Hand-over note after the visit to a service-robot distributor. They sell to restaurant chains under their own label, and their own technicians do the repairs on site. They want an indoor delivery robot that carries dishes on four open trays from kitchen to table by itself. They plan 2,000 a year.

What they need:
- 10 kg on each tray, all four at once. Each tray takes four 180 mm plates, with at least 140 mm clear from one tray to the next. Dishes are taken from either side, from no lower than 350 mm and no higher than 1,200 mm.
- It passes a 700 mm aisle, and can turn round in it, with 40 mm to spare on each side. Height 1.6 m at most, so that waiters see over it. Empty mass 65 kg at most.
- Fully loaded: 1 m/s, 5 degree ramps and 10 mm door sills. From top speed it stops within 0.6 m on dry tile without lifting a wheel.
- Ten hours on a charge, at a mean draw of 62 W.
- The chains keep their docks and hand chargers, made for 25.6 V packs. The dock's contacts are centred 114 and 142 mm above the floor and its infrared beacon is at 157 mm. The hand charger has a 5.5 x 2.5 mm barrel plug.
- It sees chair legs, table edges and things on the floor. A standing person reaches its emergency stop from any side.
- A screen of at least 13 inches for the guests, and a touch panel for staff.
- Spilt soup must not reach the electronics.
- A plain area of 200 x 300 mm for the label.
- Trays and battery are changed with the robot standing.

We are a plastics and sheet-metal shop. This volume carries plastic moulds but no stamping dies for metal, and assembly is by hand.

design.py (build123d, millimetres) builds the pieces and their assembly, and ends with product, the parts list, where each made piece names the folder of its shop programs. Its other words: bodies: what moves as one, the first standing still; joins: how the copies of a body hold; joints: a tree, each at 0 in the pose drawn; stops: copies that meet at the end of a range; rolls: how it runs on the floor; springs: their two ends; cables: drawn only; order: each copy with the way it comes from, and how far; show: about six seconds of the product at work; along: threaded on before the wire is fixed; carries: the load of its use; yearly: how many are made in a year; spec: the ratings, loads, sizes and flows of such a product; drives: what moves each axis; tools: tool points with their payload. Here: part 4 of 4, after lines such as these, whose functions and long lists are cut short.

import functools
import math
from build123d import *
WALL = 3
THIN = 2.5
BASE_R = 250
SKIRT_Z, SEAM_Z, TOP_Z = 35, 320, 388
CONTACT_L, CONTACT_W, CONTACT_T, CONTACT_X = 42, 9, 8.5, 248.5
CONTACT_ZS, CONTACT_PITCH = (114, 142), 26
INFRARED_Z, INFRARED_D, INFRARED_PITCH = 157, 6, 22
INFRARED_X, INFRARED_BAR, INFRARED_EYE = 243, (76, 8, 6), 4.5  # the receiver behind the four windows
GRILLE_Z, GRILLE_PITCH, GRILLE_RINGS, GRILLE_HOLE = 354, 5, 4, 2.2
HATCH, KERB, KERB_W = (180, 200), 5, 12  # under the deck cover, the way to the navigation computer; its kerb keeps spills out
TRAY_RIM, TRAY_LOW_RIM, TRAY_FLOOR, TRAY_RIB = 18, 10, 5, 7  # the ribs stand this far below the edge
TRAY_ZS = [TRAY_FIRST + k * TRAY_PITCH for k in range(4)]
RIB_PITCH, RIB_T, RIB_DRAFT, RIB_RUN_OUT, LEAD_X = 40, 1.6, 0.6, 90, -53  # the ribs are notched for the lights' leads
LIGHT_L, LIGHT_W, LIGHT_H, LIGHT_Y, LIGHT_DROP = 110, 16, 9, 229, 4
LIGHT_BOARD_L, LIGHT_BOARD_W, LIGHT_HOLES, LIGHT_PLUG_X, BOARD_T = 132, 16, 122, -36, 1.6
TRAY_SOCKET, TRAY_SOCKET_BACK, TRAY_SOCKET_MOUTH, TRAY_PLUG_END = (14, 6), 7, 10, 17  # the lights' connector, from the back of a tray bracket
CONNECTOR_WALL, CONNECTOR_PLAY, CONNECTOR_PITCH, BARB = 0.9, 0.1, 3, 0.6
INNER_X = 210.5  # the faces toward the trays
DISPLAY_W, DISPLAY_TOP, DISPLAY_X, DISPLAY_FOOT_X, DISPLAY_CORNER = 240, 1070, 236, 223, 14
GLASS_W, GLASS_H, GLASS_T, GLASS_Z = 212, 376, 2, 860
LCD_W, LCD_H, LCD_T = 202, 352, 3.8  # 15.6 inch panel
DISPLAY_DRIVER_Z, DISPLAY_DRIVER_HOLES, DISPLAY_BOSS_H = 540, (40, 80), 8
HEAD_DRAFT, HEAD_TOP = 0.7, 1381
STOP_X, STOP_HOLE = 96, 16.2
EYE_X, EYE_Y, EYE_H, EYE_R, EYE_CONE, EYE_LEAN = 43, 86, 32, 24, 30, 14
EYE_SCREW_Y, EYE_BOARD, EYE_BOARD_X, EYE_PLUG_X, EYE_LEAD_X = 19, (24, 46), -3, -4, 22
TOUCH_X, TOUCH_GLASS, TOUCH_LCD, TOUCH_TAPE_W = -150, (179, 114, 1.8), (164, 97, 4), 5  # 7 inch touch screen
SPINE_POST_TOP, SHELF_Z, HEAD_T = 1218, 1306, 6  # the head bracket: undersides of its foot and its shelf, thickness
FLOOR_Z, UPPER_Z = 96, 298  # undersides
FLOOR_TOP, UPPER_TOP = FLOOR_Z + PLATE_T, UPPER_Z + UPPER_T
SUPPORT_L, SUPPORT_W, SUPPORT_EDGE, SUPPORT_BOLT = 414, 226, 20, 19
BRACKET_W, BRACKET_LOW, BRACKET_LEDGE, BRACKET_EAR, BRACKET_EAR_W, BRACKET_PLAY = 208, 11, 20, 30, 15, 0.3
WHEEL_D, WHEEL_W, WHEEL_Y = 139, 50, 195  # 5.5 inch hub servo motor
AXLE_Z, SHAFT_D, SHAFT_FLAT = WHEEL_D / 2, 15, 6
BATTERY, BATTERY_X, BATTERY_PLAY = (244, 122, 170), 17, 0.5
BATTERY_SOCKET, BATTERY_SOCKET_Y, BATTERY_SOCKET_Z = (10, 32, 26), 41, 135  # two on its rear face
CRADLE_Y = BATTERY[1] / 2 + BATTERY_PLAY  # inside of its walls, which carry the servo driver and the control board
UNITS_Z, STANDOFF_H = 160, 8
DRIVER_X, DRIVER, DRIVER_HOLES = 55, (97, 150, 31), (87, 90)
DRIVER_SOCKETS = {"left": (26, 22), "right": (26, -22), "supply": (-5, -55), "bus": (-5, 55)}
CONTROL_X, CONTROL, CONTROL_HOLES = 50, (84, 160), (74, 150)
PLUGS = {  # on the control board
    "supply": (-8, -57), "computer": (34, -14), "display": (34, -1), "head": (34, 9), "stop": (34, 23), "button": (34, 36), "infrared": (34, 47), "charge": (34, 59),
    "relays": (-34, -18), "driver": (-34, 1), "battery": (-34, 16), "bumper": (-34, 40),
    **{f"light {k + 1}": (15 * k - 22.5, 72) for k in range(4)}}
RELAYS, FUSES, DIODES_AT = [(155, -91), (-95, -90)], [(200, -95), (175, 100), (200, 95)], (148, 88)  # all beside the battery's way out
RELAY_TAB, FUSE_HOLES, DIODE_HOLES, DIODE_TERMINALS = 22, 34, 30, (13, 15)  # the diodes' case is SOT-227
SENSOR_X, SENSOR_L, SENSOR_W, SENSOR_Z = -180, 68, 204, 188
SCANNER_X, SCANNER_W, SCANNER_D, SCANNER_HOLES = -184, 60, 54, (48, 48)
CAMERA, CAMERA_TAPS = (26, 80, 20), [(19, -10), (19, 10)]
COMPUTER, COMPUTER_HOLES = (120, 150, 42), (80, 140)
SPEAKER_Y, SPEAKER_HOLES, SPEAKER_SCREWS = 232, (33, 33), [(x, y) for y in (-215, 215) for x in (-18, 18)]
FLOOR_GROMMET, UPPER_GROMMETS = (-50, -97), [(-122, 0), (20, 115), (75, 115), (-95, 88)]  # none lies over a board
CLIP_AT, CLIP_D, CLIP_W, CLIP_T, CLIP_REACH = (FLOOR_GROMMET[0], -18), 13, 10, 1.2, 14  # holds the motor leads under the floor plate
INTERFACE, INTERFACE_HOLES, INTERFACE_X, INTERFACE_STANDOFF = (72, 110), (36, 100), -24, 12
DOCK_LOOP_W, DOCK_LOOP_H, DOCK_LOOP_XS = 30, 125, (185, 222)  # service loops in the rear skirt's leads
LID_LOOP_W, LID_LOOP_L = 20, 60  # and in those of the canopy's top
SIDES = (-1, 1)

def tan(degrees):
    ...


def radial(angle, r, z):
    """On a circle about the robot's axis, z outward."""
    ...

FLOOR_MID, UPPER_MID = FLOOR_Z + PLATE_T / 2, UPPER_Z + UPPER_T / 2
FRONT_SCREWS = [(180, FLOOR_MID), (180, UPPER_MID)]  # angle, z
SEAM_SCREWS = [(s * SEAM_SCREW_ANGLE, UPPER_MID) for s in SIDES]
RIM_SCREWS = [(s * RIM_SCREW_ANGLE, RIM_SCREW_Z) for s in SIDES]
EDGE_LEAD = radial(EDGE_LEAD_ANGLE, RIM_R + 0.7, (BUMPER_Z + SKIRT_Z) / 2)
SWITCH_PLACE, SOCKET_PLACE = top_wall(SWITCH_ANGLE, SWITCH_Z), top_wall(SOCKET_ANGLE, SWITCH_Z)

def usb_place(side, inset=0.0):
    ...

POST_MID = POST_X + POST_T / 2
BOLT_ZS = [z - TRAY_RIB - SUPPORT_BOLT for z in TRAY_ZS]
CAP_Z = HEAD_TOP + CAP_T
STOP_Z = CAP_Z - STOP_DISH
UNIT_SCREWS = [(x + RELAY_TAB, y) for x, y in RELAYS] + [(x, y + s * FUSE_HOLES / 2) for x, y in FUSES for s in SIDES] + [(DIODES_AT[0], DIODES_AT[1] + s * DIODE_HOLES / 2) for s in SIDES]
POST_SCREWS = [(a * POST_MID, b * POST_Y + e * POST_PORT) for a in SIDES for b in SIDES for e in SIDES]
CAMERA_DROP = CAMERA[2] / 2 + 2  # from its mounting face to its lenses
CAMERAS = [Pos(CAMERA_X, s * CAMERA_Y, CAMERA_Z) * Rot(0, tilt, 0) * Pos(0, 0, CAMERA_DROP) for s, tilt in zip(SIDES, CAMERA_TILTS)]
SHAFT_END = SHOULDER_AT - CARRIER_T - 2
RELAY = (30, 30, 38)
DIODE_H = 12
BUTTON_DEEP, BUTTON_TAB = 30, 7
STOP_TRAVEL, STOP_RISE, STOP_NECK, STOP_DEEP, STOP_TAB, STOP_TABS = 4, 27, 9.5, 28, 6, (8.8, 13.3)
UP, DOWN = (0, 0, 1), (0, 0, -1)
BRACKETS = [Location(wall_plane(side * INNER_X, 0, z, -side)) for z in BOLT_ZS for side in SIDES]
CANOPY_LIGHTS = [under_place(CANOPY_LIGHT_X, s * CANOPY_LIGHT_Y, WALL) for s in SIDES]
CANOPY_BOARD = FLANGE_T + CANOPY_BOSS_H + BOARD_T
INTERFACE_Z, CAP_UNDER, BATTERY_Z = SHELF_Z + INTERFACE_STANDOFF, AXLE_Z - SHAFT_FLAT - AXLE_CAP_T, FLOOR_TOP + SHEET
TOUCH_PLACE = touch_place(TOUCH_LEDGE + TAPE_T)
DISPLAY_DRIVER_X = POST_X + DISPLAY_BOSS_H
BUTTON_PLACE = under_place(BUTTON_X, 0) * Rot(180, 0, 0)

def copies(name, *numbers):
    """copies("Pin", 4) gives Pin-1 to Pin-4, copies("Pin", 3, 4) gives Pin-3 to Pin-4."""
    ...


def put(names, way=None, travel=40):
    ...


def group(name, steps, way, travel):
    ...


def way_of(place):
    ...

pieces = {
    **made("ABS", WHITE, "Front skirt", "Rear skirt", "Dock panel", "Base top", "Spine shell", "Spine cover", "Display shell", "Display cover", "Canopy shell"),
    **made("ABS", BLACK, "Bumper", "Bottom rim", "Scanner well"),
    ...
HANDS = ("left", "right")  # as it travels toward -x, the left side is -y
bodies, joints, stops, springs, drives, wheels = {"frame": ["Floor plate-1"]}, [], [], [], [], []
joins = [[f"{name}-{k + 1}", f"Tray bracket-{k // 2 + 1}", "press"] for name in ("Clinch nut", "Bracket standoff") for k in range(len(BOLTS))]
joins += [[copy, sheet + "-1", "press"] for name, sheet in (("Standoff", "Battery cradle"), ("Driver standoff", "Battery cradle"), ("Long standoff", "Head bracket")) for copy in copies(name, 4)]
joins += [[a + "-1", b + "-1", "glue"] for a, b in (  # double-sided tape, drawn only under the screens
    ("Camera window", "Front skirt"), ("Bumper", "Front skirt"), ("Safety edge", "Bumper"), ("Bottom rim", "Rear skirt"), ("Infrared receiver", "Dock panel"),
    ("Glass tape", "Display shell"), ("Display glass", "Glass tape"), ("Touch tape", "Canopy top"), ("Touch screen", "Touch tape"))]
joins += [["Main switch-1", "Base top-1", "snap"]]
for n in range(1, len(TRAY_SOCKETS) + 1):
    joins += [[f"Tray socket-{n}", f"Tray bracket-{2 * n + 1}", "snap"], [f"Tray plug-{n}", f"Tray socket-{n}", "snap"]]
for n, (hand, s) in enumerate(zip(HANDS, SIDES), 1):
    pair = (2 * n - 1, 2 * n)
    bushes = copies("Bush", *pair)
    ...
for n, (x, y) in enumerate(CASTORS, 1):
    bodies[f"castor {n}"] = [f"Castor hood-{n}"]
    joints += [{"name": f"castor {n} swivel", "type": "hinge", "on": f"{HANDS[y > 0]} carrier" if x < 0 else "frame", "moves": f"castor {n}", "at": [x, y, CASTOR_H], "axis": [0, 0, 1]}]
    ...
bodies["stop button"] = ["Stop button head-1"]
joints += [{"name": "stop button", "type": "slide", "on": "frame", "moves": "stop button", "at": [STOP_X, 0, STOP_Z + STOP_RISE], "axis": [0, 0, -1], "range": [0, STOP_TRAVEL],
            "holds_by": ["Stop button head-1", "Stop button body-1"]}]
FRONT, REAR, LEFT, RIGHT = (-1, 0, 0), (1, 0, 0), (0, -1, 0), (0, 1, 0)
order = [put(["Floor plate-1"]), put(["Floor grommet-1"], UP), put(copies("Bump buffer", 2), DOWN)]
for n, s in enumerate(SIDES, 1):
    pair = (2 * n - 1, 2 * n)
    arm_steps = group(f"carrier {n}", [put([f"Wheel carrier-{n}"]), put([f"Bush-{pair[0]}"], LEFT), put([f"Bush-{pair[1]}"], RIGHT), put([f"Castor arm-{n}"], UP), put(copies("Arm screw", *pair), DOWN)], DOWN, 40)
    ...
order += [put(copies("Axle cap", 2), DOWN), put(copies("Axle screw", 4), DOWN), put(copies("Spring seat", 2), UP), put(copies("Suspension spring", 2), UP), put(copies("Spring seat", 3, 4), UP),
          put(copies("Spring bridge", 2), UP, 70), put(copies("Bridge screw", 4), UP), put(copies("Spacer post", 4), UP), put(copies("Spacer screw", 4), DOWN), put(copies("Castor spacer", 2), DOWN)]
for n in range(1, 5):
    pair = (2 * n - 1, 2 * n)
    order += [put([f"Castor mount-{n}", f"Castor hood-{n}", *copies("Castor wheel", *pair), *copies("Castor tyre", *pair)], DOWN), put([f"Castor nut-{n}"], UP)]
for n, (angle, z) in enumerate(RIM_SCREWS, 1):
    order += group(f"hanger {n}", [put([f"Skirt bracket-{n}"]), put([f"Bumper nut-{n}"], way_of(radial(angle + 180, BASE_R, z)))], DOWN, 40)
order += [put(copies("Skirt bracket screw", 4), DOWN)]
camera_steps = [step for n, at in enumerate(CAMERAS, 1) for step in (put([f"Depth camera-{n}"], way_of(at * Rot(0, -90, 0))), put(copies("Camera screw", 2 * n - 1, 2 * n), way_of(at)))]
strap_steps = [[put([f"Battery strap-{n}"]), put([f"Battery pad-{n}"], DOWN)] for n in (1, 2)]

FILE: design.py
order += [put(["Cable clip-1"], DOWN), put(["Clip screw-1"], DOWN),
          put(["Motor contactor-1", "Brake relay-1", "Main fuse-1", "Auxiliary fuse-1", "Charge fuse-1", "Charge diodes-1"], UP, 220), put(copies("Unit screw", len(UNIT_SCREWS)), UP),
          *group("cradle", [put(["Battery cradle-1"]), put(copies("Standoff", 4), LEFT, 12), put(copies("Driver standoff", 4), RIGHT, 12), put(["Servo driver-1"], LEFT), put(copies("Driver screw", 4), LEFT),
                            put(["Control board-1"], RIGHT), put(copies("Board screw", 4), RIGHT)], UP, 220),
          *group("front strap", strap_steps[0], UP, 220), put(copies("Strap screw", 2), UP),
          *group("cameras", [put(["Camera bracket-1"]), *camera_steps], UP, 220), put(copies("Bracket screw", 2), UP),
          *group("sensors", [put(["Sensor bracket-1"]), put(["Laser scanner-1"], UP), put(copies("Sensor screw", 4), UP)], UP, 220), put(copies("Bracket screw", 3, 6), UP),
          put(["Scanner well-1"], UP, 130), put(copies("Sensor screw", 5, 8), UP, 60), put(["Battery-1"], REAR, 360), *group("rear strap", strap_steps[1], UP, 220), put(copies("Strap screw", 3, 4), UP),
          *group("upper frame", [put(["Upper plate-1"]), put(copies("Upper grommet", len(UPPER_GROMMETS)), UP), put(copies("Spine post", 2) + copies("Display post", 2), UP), put(copies("Post screw", 8), DOWN)], UP, 90),
          put(copies("Spacer screw", 5, 8), UP), put(["Navigation computer-1", *copies("Speaker bracket", 2)], UP), put(copies("Upper screw", 8), UP)]
for n, s in enumerate(SIDES, 1):
    order += [put([f"Loudspeaker-{n}"], (0, s, 0)), put(copies("Speaker screw", 4 * n - 3, 4 * n), (0, s, 0))]
order += group("front", [put(["Front skirt-1"]), put(["Camera window-1"], REAR), put(["Bumper-1"], DOWN), put(["Safety edge-1"], FRONT, 260)], FRONT, 260)
order += [put([f"Bumper screw-{n}"], way_of(radial(angle, BASE_R, z))) for n, (angle, z) in enumerate(RIM_SCREWS, 1)]
dock = group("dock", [put(["Dock panel-1"]), put(copies("Charging contact", 2), REAR), put([*copies("Terminal sleeve", 2), "Infrared receiver-1"], FRONT), put(copies("Ring terminal", 2), FRONT), put(copies("Contact screw", 4), FRONT)], REAR, 40)
order += group("rear", [put(["Rear skirt-1"]), put(["Bottom rim-1"], DOWN), *dock, put(copies("Dock screw", 4), FRONT)], REAR, 260)
order += [put([f"Skirt screw-{n}"], way_of(radial(angle, BASE_R, z))) for n, (angle, z) in enumerate(FRONT_SCREWS + SEAM_SCREWS + [(0, FLOOR_MID)], 1)]
usb_steps = [step for n, s in enumerate(SIDES, 1) for step in (put([f"USB socket-{n}"], FRONT), put(copies("USB screw", 2 * n - 1, 2 * n), way_of(usb_place(s))))]
panel_steps = [put(["Main switch-1"], way_of(SWITCH_PLACE)), put(["Charge socket-1"], way_of(SOCKET_PLACE)), put(["Socket nut-1"], way_of(SOCKET_PLACE * Rot(180, 0, 0)))]
order += [*group("top", [put(["Base top-1"]), put(["Grille membrane-1"], RIGHT), put(["Grille membrane-2"], LEFT), *usb_steps, *panel_steps], UP, 920), put(copies("Top screw", 4), UP, 100),
          put(["Spine cover-1"], UP, 830), put(["Display cover-1"], UP, 680)]
for n in range(1, len(BRACKETS) + 1):
    pair, (inward, outward) = (2 * n - 1, 2 * n), (REAR, FRONT) if n % 2 else (FRONT, REAR)
    steps = [put([f"Tray bracket-{n}"]), put(copies("Bracket standoff", *pair), inward), put([f"Clinch nut-{pair[0]}"], RIGHT), put([f"Clinch nut-{pair[1]}"], LEFT)]
    order += [{"group": f"bracket {n}", "steps": steps}, put([f"@bracket {n}"], inward), put(copies("Support screw", *pair), outward)]
INTO_CANOPY = way_of(BUTTON_PLACE * Rot(180, 0, 0))
order += [put(copies("Tray socket", 3), FRONT), put(["Display driver-1"], REAR), put(copies("Display driver screw", 4), REAR),
          put(["Spine shell-1"], FRONT), put(["Display shell-1"], REAR), put(copies("Cover screw", 8) + copies("Middle cover screw", 2), REAR), put(copies("Cover screw", 9, 16), FRONT),
          put(["Glass tape-1"], REAR), put(["Display glass-1", "Display panel-1"], REAR),
          {"put": ["Deck cover-1"], "path": [[0, 0, KERB + 0.5], [BRACKET_EAR, 0, 0], [0, -450, 0]]}, put(copies("Deck screw", 4), UP)]
for n in range(1, 5):  # each tray comes off by its plug and four side screws; under the lowest lies the deck cover
    steps = [put([f"Tray-{n}"])]
    if n > 1:  # the tray's own harness is plugged to the loose boards, and laid in the ribs' open notches before the support closes them
        pair = (2 * n - 3, 2 * n - 2)
        steps += [put(copies("Light board", *pair), DOWN), put(copies("Tray light diffuser", *pair), DOWN), put(copies("Tray light screw", 4 * n - 7, 4 * n - 4), DOWN)]
    steps += [put([f"Tray support-{n}"], DOWN), put(copies("Tray screw", 4 * n - 3, 4 * n), DOWN)]
    order += [{"group": f"tray {n}", "steps": steps}, {"put": [f"@tray {n}"], "path": [[0, 0, SUPPORT_EDGE + 1], [0, -380, 0]]}]
    order += [put([f"Side screw-{4 * n - k}" for k in numbers], way) for numbers, way in (((3, 1), LEFT), ((2, 0), RIGHT))]
order += [{"put": copies("Tray plug", 3), "path": [[BRACKET_EAR, 0, 0], [0, 0, -40], [0, -380, 0]]}]
order += [*group("canopy", [put(["Canopy shell-1"]), put(copies("Canopy light diffuser", 2), UP, 180), put(copies("Light board", 7, 8), UP, 180), put(copies("Canopy light screw", 4), INTO_CANOPY, 15),
                            put(["Power button-1"], way_of(BUTTON_PLACE)), put(["Button nut-1"], INTO_CANOPY, 70)], UP, 170),
          *group("head", [put(["Head bracket-1"]), put(copies("Long standoff", 4), DOWN, 16), put(["Interface computer-1"], UP), put(copies("Board screw", 5, 8), UP)], UP, 190),
          put(copies("Head screw", 4) + copies("Canopy screw", 4), UP)]
eyes = [step for n in (1, 2) for step in group(f"eye {n}", [put([f"Eye dome-{n}"]), put([f"Eye lens-{n}"], DOWN)], UP, 40)]
order += group("lid", [put(["Canopy top-1"]), put(["Touch tape-1"], way_of(TOUCH_PLACE)), put(["Touch screen-1"], way_of(TOUCH_PLACE)), put(copies("Eye board", 2), UP), *eyes, put(copies("Eye screw", 4), DOWN),
                       put(["Stop button body-1", "Stop button head-1"], UP), put(["Stop button nut-1"], DOWN), put(["Stop button contacts-1"], DOWN)], UP, 60)
order += [put(copies("Lid front screw", 2) + copies("Lid tip screw", 2), UP)]


def course(d, corners):
    """Points and directions along straight runs, with bends of four diameters' radius."""
    points = [Vector(p) for p in corners]
    ways = [(b - a).normalized() for a, b in zip(points, points[1:])]
    through = [(points[0], ways[0])]
    for point, before, after in zip(points[1:], ways, ways[1:]):
        back = 4 * d * tan(before.get_angle(after) / 2)
        through += [(point - before * back, before), (point + after * back, after)]
    return through + [(points[-1], ways[-1])]


def cable(d, colour, through, starts_on="frame"):
    return {"d": d, "finish": f"{colour} rubber", "through": [[starts_on if k < 2 else "frame", [round(v, 1) for v in p], [round(v, 3) for v in way]] for k, (p, way) in enumerate(through)]}


def lead(d, colour, *corners, starts_on="frame"):
    return cable(d, colour, course(d, corners), starts_on)


def twin(d, colour, *corners):
    """Two cores side by side, d across both."""
    through = course(d, corners)
    sides = [Plane(origin=(0, 0, 0), z_dir=through[0][1]).x_dir * (d / 4)]
    for (_, before), (_, after) in zip(through, through[1:]):
        turn = before.cross(after)
        sides += [sides[-1].rotate(Axis((0, 0, 0), turn), before.get_angle(after)) if turn.length > 0.001 else sides[-1]]
    return [cable(d / 2, core, [(p + side * s, way) for (p, way), side in zip(through, sides)]) for s, core in zip(SIDES, (colour, "black"))]


def plug(name, out, dx=0.0, dz=0.0):
    """Out of a plug on the control board, as far as y = out."""
    x, z = CONTROL_X + PLUGS[name][1] + dx, UNITS_Z + PLUGS[name][0] + dz
    return (x, CRADLE_Y + STANDOFF_H + BOARD_T, z), (x, out, z)


def driver(name, out, dx=0.0, dz=0.0):
    """From y = -out into a socket of the servo driver."""
    x, z = DRIVER_X - DRIVER_SOCKETS[name][1] + dx, UNITS_Z + DRIVER_SOCKETS[name][0] + dz
    return (x, -out, z), (x, -DRIVER_PLUG_Y, z)


def battery(side, dy, dz, out):
    """Out of a socket of the battery, as far as x = out."""
    y, z = side * BATTERY_SOCKET_Y + dy, BATTERY_PLUG_Z + dz
    return (BATTERY_X + BATTERY[0] / 2 + BATTERY_SOCKET[0], y, z), (out, y, z)


def blade(relay, dx, dy, rise):
    """Up from a relay's blade."""
    x, y = RELAYS[relay][0] + dx, RELAYS[relay][1] + dy
    return (x, y, BLADE_Z), (x, y, rise)


def diode(a, b, rise, dx=0.0):
    """Up from a terminal of the charge diodes; the anodes are toward -y."""
    x, y = DIODES_AT[0] + a * DIODE_TERMINALS[0] / 2 + dx, DIODES_AT[1] + b * DIODE_TERMINALS[1] / 2
    return (x, y, FLOOR_TOP + DIODE_H), (x, y, rise)


def crossing(y0, y1, z):
    """From one side to the other, in front of the battery."""
    return (CROSSING_X, y0, z), (CROSSING_X, y1, z)


def fuse(n, dy, rise, dx=0):
    """Up from a fuse holder; its inboard end is the battery's."""
    x, y = FUSES[n][0] + dx, FUSES[n][1] + dy
    return (x, y, FLOOR_TOP + 30), (x, y, rise)


def upward(name, grommet, dx, dy, rise, along=(0.0, 0.0)):
    """From a plug on the control board, by a drip loop, up through a grommet of the upper plate."""
    (x, y), start = UPPER_GROMMETS[grommet], plug(name, 0, *along)[0]
    return start, (x + dx, y + dy, start[2] - DRIP), (x + dx, y + dy, rise)


def to_head(y, low):
    """Up the spine and along the head bracket."""
    return (-POST_MID, y, low), (-POST_MID, y, SPINE_POST_TOP + HEAD_T + 2), (INTERFACE_X - 66, y, HEAD_PLUG_Z)


def dock_loop(x, y, z):
    """A loose upright loop behind the battery; it pays out as the rear skirt is drawn off."""
    return (x, y, z), (x, y, z + DOCK_LOOP_H), (x - DOCK_LOOP_W, y, z + DOCK_LOOP_H), (x - DOCK_LOOP_W, y, z)


def lid_loop(start, end, y):
    """A loose loop sideways, as far as y; it pays out as the canopy's top is lifted."""
    return start, (start[0], y, start[2]), (end[0], y, end[2]), end


def spot(place, *point):
    return (place * Pos(*point)).position


def from_panel(place, up, deep, dx, dy, low):
    """From a terminal behind the base top's wall, down through the last grommet of the upper plate."""
    start, (x, y) = spot(place, 0, up, -deep), UPPER_GROMMETS[-1]
    return start, spot(place, 0, up, -deep - 45), (x + dx, y + dy, start.Z - 2), (x + dx, y + dy, low)


BLADE_Z, BATTERY_PLUG_Z, DRIVER_PLUG_Y = FLOOR_TOP + RELAY[2] + 6, BATTERY_Z + BATTERY_SOCKET_Z, CRADLE_Y + STANDOFF_H + DRIVER[2] + 4
CROSSING_X, DRIP, COMPUTER_Z, OVER_COMPUTER, HEAD_PLUG_Z = -116, 12, UPPER_TOP + 22, UPPER_TOP + 54, INTERFACE_Z + 5
STOP_PIN_Z, STOP_DX, STOP_DY = STOP_Z - STOP_DEEP - STOP_TAB / 2, STOP_TABS[0] / 2, STOP_TABS[1] / 2
CLIP_Z, DISPLAY_PLUG_X = FLOOR_Z - CLIP_T - CLIP_D / 2, DISPLAY_DRIVER_X + BOARD_T + 3
COMPUTER_X, COMPUTER_Y, TERMINAL_X, TERMINAL_Y = COMPUTER[0] / 2, COMPUTER[1] / 2 - 11, CONTACT_X - THIN - 9, CONTACT_PITCH / 2
SENSOR_LEAD_X, PANEL_LEAD_Z, TERMINAL_ZS = UPPER_GROMMETS[0][0], 245, [z + 7.5 for z in CONTACT_ZS]

# Rails
#   25.6 V traction: battery, 30 A fuse, contactor, servo driver; 1.4 A on the level, 10 A up a ramp, held to 30 A by the driver; 4 mm2
#   25.6 V logic: battery, 5 A fuse, main switch, control board (4 A fuse); 2 A; 1 mm2, as the JST VH contacts take
#   29.2 V charge: dock contacts or socket, each behind a blocking diode that keeps it dead, then a 10 A fuse; 6.5 A; 2.5 mm2
#   12 V: the control board's converter, 5 A, of which 4 are drawn. The power button starts it and the microcontroller holds it on.
#         Its branches are fused: navigation computer with scanner 3 A, display and head 2 A, lights 1 A, driver logic and both relays 1 A, stop loop 0.5 A
#   5 V: from the computers, 1.5 A, for cameras, touch screen and eyes
#   3.3 V: the control board's regulator, 0.1 A, for its microcontroller, CAN, the safety edge and the infrared receiver
#   Mean draw: 50 W of logic, and 36 W of traction for a third of the time, make 62 W; the battery holds 819 Wh
# Drivers and inputs
#   hub motors and their encoders: one channel of the servo driver each, 18 A at peak, by the lead out of the hollow shaft; they brake and hold electrically
#   contactor and brake relay: a low-side switch of the control board each; without logic the one opens and the other shorts both motors' windings
#   servo driver, battery, navigation computer: CAN from the control board
#   stop button: its two contacts open the stop loop. The servo driver reads the loop and brakes at once, for 0.8 s on the level and 1.3 s down a ramp, into the battery.
#         Both relays' coils hang on the loop through an off-delay without software, so 2 to 4 s later the drives are cut and the windings shorted
#   the servo driver holds the wheels' force, a slope's share included, to 1.5 m/s2; a castor lifts at 1.7
#   safety edge: an input of the control board, which brakes and then drops the contactor when the edge is pressed or its lead is broken
#   scanner, depth cameras, loudspeakers, USB sockets, display: navigation computer, a lead each
#   touch screen, eyes: interface computer, a lead each; Ethernet joins the computers
#   lights: a low-side switch of the control board for each level, and a plug under each lit tray; power button, infrared receiver and both charge voltages: inputs of it. There is no fan.
# A lead's cores and ties, and its plugs but the trays', are not drawn
cables = [
    lead(4.5, "red", *battery(-1, 8, 6, 178), *fuse(0, 8, BATTERY_PLUG_Z + 6)[::-1]),
    lead(4.5, "red", *fuse(0, -8, 172), *blade(0, 8, -8, 172)[::-1]),
    lead(4.5, "red", *blade(0, 8, 8, 195), (RELAYS[0][0], -121, 195), (*driver("supply", 126, 6)[0][:2], 195), *driver("supply", 126, 6)),
    lead(4.5, "black", *battery(-1, -8, -6, 170), (170, -86, BATTERY_PLUG_Z - 6), (*driver("supply", 126, -6)[0][:2], BATTERY_PLUG_Z - 6), *driver("supply", 126, -6)),
    lead(3.5, "red", *battery(1, -4, 9, FUSES[1][0]), *fuse(1, -8, BATTERY_PLUG_Z + 9)[::-1]),
    lead(2.5, "red", *fuse(1, 8, PANEL_LEAD_Z + 16), (120, 134, PANEL_LEAD_Z + 16), (0, 134, PANEL_LEAD_Z + 16), *from_panel(SWITCH_PLACE, 3.5, 22, 5, -4, PANEL_LEAD_Z + 16)[::-1]),
    lead(2.5, "red", *from_panel(SWITCH_PLACE, -3.5, 22, 0, -5, PANEL_LEAD_Z + 10), (*plug("supply", 102)[1][:2], PANEL_LEAD_Z + 10), *plug("supply", 102, dz=-2)[::-1]),
    lead(2.5, "black", *plug("supply", 92, dz=2), (*plug("supply", 92)[1][:2], BATTERY_PLUG_Z - 9), (162, 92, BATTERY_PLUG_Z - 9), *battery(1, 12, -9, 162)[::-1]),
    lead(3.5, "red", (TERMINAL_X, TERMINAL_Y, TERMINAL_ZS[1]), *dock_loop(DOCK_LOOP_XS[1], TERMINAL_Y, TERMINAL_ZS[1]), (214, 60, TERMINAL_ZS[1]), *diode(1, -1, TERMINAL_ZS[1], 1.5)[::-1]),
    lead(3.5, "red", *from_panel(SOCKET_PLACE, 0, 18, -1, 5, PANEL_LEAD_Z), *diode(-1, -1, PANEL_LEAD_Z, 1.5)[::-1]),
    *[lead(3.5, "red", *diode(s, 1, 158 - 3 * s), *fuse(2, 6, 158 - 3 * s, -3 * s)[::-1]) for s in SIDES],
    lead(3.5, "red", *fuse(2, -8, BATTERY_PLUG_Z + 9), *battery(1, -12, 9, FUSES[2][0])[::-1]),
    lead(3.5, "black", (TERMINAL_X, TERMINAL_Y, TERMINAL_ZS[0]), *dock_loop(DOCK_LOOP_XS[0], TERMINAL_Y, TERMINAL_ZS[0]), (190, BATTERY_SOCKET_Y - 12, TERMINAL_ZS[0]), *battery(1, -12, -9, 190)[::-1]),
    lead(3.5, "black", *from_panel(SOCKET_PLACE, -4, 18, -5, 1, BATTERY_PLUG_Z), (166, 72, BATTERY_PLUG_Z), *battery(1, 4, 0, 166)[::-1]),
    lead(2.5, "green", *battery(1, -5, 0, POST_MID), (*POST_SCREWS[-2], UPPER_Z - 4)),  # bonds the frame
    lead(4, "grey", *plug("battery", 132), (*plug("battery", 132)[1][:2], 212), (150, 132, 212), (184, 112, BATTERY_PLUG_Z - 9), *battery(1, 2, -9, 184)[::-1]),
    lead(4, "grey", *plug("driver", 100), *crossing(100, -124, 126), (-40, -124, 126), *driver("bus", 124)),
    lead(2.5, "black", spot(EDGE_LEAD, 0, 0, 0), spot(EDGE_LEAD, 0, 0, -14), (*tuple(spot(EDGE_LEAD, 0, 0, -14))[:2], 120), (-95, 110, 120), (*plug("bumper", 110)[1][:2], 120), plug("bumper", 0)[0]),
    lead(2.5, "black", (INFRARED_X - INFRARED_BAR[2], 0, INFRARED_Z), *dock_loop(DOCK_LOOP_XS[1], 0, INFRARED_Z), (DOCK_LOOP_XS[1], 60, 218), (plug("infrared", 0)[0][0], 86, 218), *plug("infrared", 86)[::-1]),
    *[lead(1.2, "white", *plug("charge", DIODES_AT[1] - DIODE_TERMINALS[1] / 2 + 4 * (s + 1), -0.7 * s), *diode(s, -1, plug("charge", 0)[0][2], -2.5)[::-1]) for s in SIDES],
    lead(5, "black", *upward("computer", 1, -4.5, -5.5, COMPUTER_Z + 6), (UPPER_GROMMETS[1][0] - 4.5, COMPUTER_Y, COMPUTER_Z + 6)),
    lead(4, "black", *upward("display", 1, 1.5, -4.5, OVER_COMPUTER - 8), (DISPLAY_PLUG_X, -4, OVER_COMPUTER - 8), (DISPLAY_PLUG_X, -4, DISPLAY_DRIVER_Z - 45)),
    lead(5, "black", (COMPUTER_X, 4, COMPUTER_Z), (DISPLAY_PLUG_X, 4, COMPUTER_Z), (DISPLAY_PLUG_X, 4, DISPLAY_DRIVER_Z - 45)),
    lead(2, "black", (DISPLAY_PLUG_X, 0, DISPLAY_DRIVER_Z + 45), (218, 0, GLASS_Z - 120), (DISPLAY_X - GLASS_T - LCD_T, 0, GLASS_Z - 120)),
    lead(4, "black", *upward("head", 1, -1.5, 2.5, OVER_COMPUTER - 6), *to_head(-12, OVER_COMPUTER - 6), (INTERFACE_X - 35, -12, HEAD_PLUG_Z)),
    lead(5, "blue", (-COMPUTER_X, 20, COMPUTER_Z), *to_head(14, COMPUTER_Z), (INTERFACE_X - 35, 14, HEAD_PLUG_Z)),
    *[lead(1.6, "yellow", *upward("stop", 1, -2, 7.5 + s, OVER_COMPUTER - 14, (4 * s, 0)), *to_head(s - 18, OVER_COMPUTER - 14), (INTERFACE_X - 20, s - 22, STOP_PIN_Z),
           *lid_loop((INTERFACE_X + s, s - 22, STOP_PIN_Z), (INTERFACE_X + LID_LOOP_W - s, s - 22, STOP_PIN_Z), s - 22 - LID_LOOP_L),
           (STOP_X - s * STOP_DX, s - 22, STOP_PIN_Z), (STOP_X - s * STOP_DX, -STOP_DY, STOP_PIN_Z)) for s in SIDES],
    cable(1.2, "yellow", [((STOP_X - STOP_DX, STOP_DY, STOP_PIN_Z), (0, 1, 0)), ((STOP_X, STOP_DY + STOP_DX, STOP_PIN_Z), REAR), ((STOP_X + STOP_DX, STOP_DY, STOP_PIN_Z), (0, -1, 0))]),  # joins its two contacts
    *twin(2.5, "blue", spot(BUTTON_PLACE, 0, 0, 1 - BUTTON_DEEP - BUTTON_TAB), spot(BUTTON_PLACE, 0, 0, -BUTTON_DEEP - 20), (20, 21, STOP_PIN_Z), (INTERFACE_X - 20, 21, STOP_PIN_Z),
          *to_head(21, OVER_COMPUTER + 2)[::-1], *upward("button", 1, 5.5, 6, OVER_COMPUTER + 2)[::-1]),
    lead(2.5, "black", spot(TOUCH_PLACE, 0, TOUCH_LCD[1] / 2 - 20, -TOUCH_LCD[2]), spot(TOUCH_PLACE, 0, TOUCH_LCD[1] / 2 - 8, -10),
         *lid_loop((INTERFACE_X - 58 + LID_LOOP_W, 0, STOP_PIN_Z), (INTERFACE_X - 58, 6, HEAD_PLUG_Z + 14), LID_LOOP_L), (INTERFACE_X - 35, 6, HEAD_PLUG_Z + 1)),
    lead(4, "black", (SCANNER_X + SCANNER_D / 2, 0, SENSOR_Z + 12), (SENSOR_LEAD_X, 0, SENSOR_Z + 12), (SENSOR_LEAD_X, 0, COMPUTER_Z), (-COMPUTER_X, 0, COMPUTER_Z)),
]
for n, (hand, s) in enumerate(zip(HANDS, SIDES)):
    shaft_y, eye_x, lamp = WHEEL_Y + SHAFT_END, EYE_LEAD_X, CANOPY_LIGHTS[n] * Pos(0, 0, CANOPY_BOARD + 2.4)
    camera_back, clip_x, socket_x = spot(CAMERAS[n], CAMERA[0], -30 * s, -CAMERA_DROP), CLIP_AT[0] - 3.1 * s, driver(hand, 0)[0][0]
    slack = [(6, -60, AXLE_Z), (6, 20, AXLE_Z), (clip_x, 20, CLIP_Z)] if s < 0 else [(clip_x, 50, CLIP_Z)]  # for the suspension's travel
    cables += [
        lead(6, "black", (0, s * shaft_y, AXLE_Z), (0, s * (shaft_y - 30), AXLE_Z), *slack, (clip_x, CLIP_AT[1] - 14, CLIP_Z), (clip_x, FLOOR_GROMMET[1] - 1, CLIP_Z - 14),
             (clip_x, FLOOR_GROMMET[1] - 1, 186 + 10 * n), (-10, -131 - 7 * n, 186 + 10 * n), *driver(hand, 131 + 7 * n), starts_on=f"{hand} carrier"),
        lead(5, "black", (socket_x, 1 - DRIVER_PLUG_Y, 193), (socket_x, 1 - DRIVER_PLUG_Y, 216 + 8 * n), *blade(1, 8, 8 * s, 216 + 8 * n)[::-1]),  # the windings, to the brake relay
        lead(4, "black", camera_back, (SENSOR_LEAD_X, s * 5, camera_back.Z), (SENSOR_LEAD_X, s * 5, COMPUTER_Z), (-COMPUTER_X, s * 5, COMPUTER_Z)),
        *twin(3, "red", (0, s * COMPUTER_Y, COMPUTER_Z), (0, s * 130, COMPUTER_Z), (0, s * 185, GRILLE_Z), (0, s * (SPEAKER_Y - 18), GRILLE_Z)),
        lead(4, "black", usb_place(s, WALL + 30).position, usb_place(s, WALL + 70).position, (100, s * 16, COMPUTER_Z), (COMPUTER_X, s * 16, COMPUTER_Z)),
        *twin(2, "blue", (INTERFACE_X + 35, s * 29, HEAD_PLUG_Z), *lid_loop((eye_x, s * 29, HEAD_PLUG_Z), (eye_x, s * EYE_Y, HEAD_TOP - 30), s * (EYE_Y + LID_LOOP_L)),
              (eye_x, s * EYE_Y, CAP_Z + 3.6), (EYE_X + EYE_BOARD_X + EYE_PLUG_X, s * EYE_Y, CAP_Z + 3.6)),
        lead(1.5, "brown", *plug("relays", 83 + s, s * 1.25 - 5), *crossing(83 + s, -68 + s, 121 + s), (CROSSING_X + 24, -68 + s, 121 + s), (CROSSING_X + 24, -68 + s, 232), (110, -68 + s, 232), *blade(0, -8, 8 * s, 216)[::-1]),
        lead(1.5, "brown", *plug("relays", 91 + s, s * 1.25 + 5), *crossing(91 + s, -45, 131 + s), *blade(1, -8, 8 * s, 164 + 2 * s)[::-1]),
        *twin(2.5, "orange", *upward("light 4", 2, -5.2, s * 1.8, OVER_COMPUTER + 12, (0, -s * 2.5)), (-POST_MID, s * 6, OVER_COMPUTER + 12), (-POST_MID, s * 6, SPINE_POST_TOP - 36), (-203, s * 12, SPINE_POST_TOP - 12),
             (-186, s * 45, SPINE_POST_TOP - 7), (-180, s * 90, SPINE_POST_TOP - 3), spot(lamp, -52, -s * 25, 0), spot(lamp, -52, 0, 0), spot(lamp, LIGHT_PLUG_X, 0, 0))]
    for k, (z, hole_z) in enumerate(zip(TRAY_ZS[1:], BOLT_ZS[1:])):
        x, low = -POST_MID - 3.4 * k, OVER_COMPUTER + 8 - 3.5 * k
        pin_y, plug_x = s * CONNECTOR_PITCH, TRAY_PLUG_END - INNER_X
        cables += twin(2.5, "orange", *upward(f"light {3 - k}", 2, 3.5 * k - 1.8, s * 1.8, low, (0, -s * 2.5)), (x, s * 2, low), (x, s * 2, TOP_Z + 20), (x - 9, s * 5.5, TOP_Z + 70), (x - 9, s * 5.5, hole_z),
                       (-INNER_X - TRAY_SOCKET_BACK, pin_y, hole_z))  # up the spine to the tray's socket
        cables += twin(2.5, "orange", (plug_x, pin_y, hole_z), (plug_x + 12, pin_y, hole_z), (plug_x + 30, s * 30, hole_z + 4), (plug_x + 62, s * 12, z - 13), (LEAD_X, s * 12, z - 13),
                       (LEAD_X, s * 34, z - 2), (LEAD_X, s * LIGHT_Y, z - 2), (LIGHT_PLUG_X, s * LIGHT_Y, z - 2))  # the tray's own harness, with a bow that lets its plug out

product = {
    "name": "Four-tray restaurant delivery robot",
    "yearly": 2000,
    "pieces": pieces,
    "bodies": bodies,
    "joins": joins,
    "joints": joints,
    "stops": stops,
    "springs": springs,
    "drives": drives,
    "rolls": {"along": [-1, 0, 0], "wheels": wheels},
    "tools": [{"on": f"Tray-{n}", "at": [0, 0, z + TRAY_FLOOR + WALL], "payload_kg": 10} for n, z in enumerate(TRAY_ZS, 1)],
    "carries": [{"on": [f"Tray-{n}"], "newtons": 100} for n in range(1, 5)],
    "cables": cables,
    "order": order,
    "show": [
        {"move": {"roll": 900}, "seconds": 2.5},
        {"light": True, "seconds": 1},
        {"move": {f"castor {n} swivel": 180 for n in range(1, 5)}, "seconds": 0.7},
        {"move": {"roll": 0}, "seconds": 2},
    ],
    "spec": {"size": [None, None, CAP_Z + EYE_H], "grams": 55500, "volts": 25.6, "watts": 62, "run_hours": 10},
}
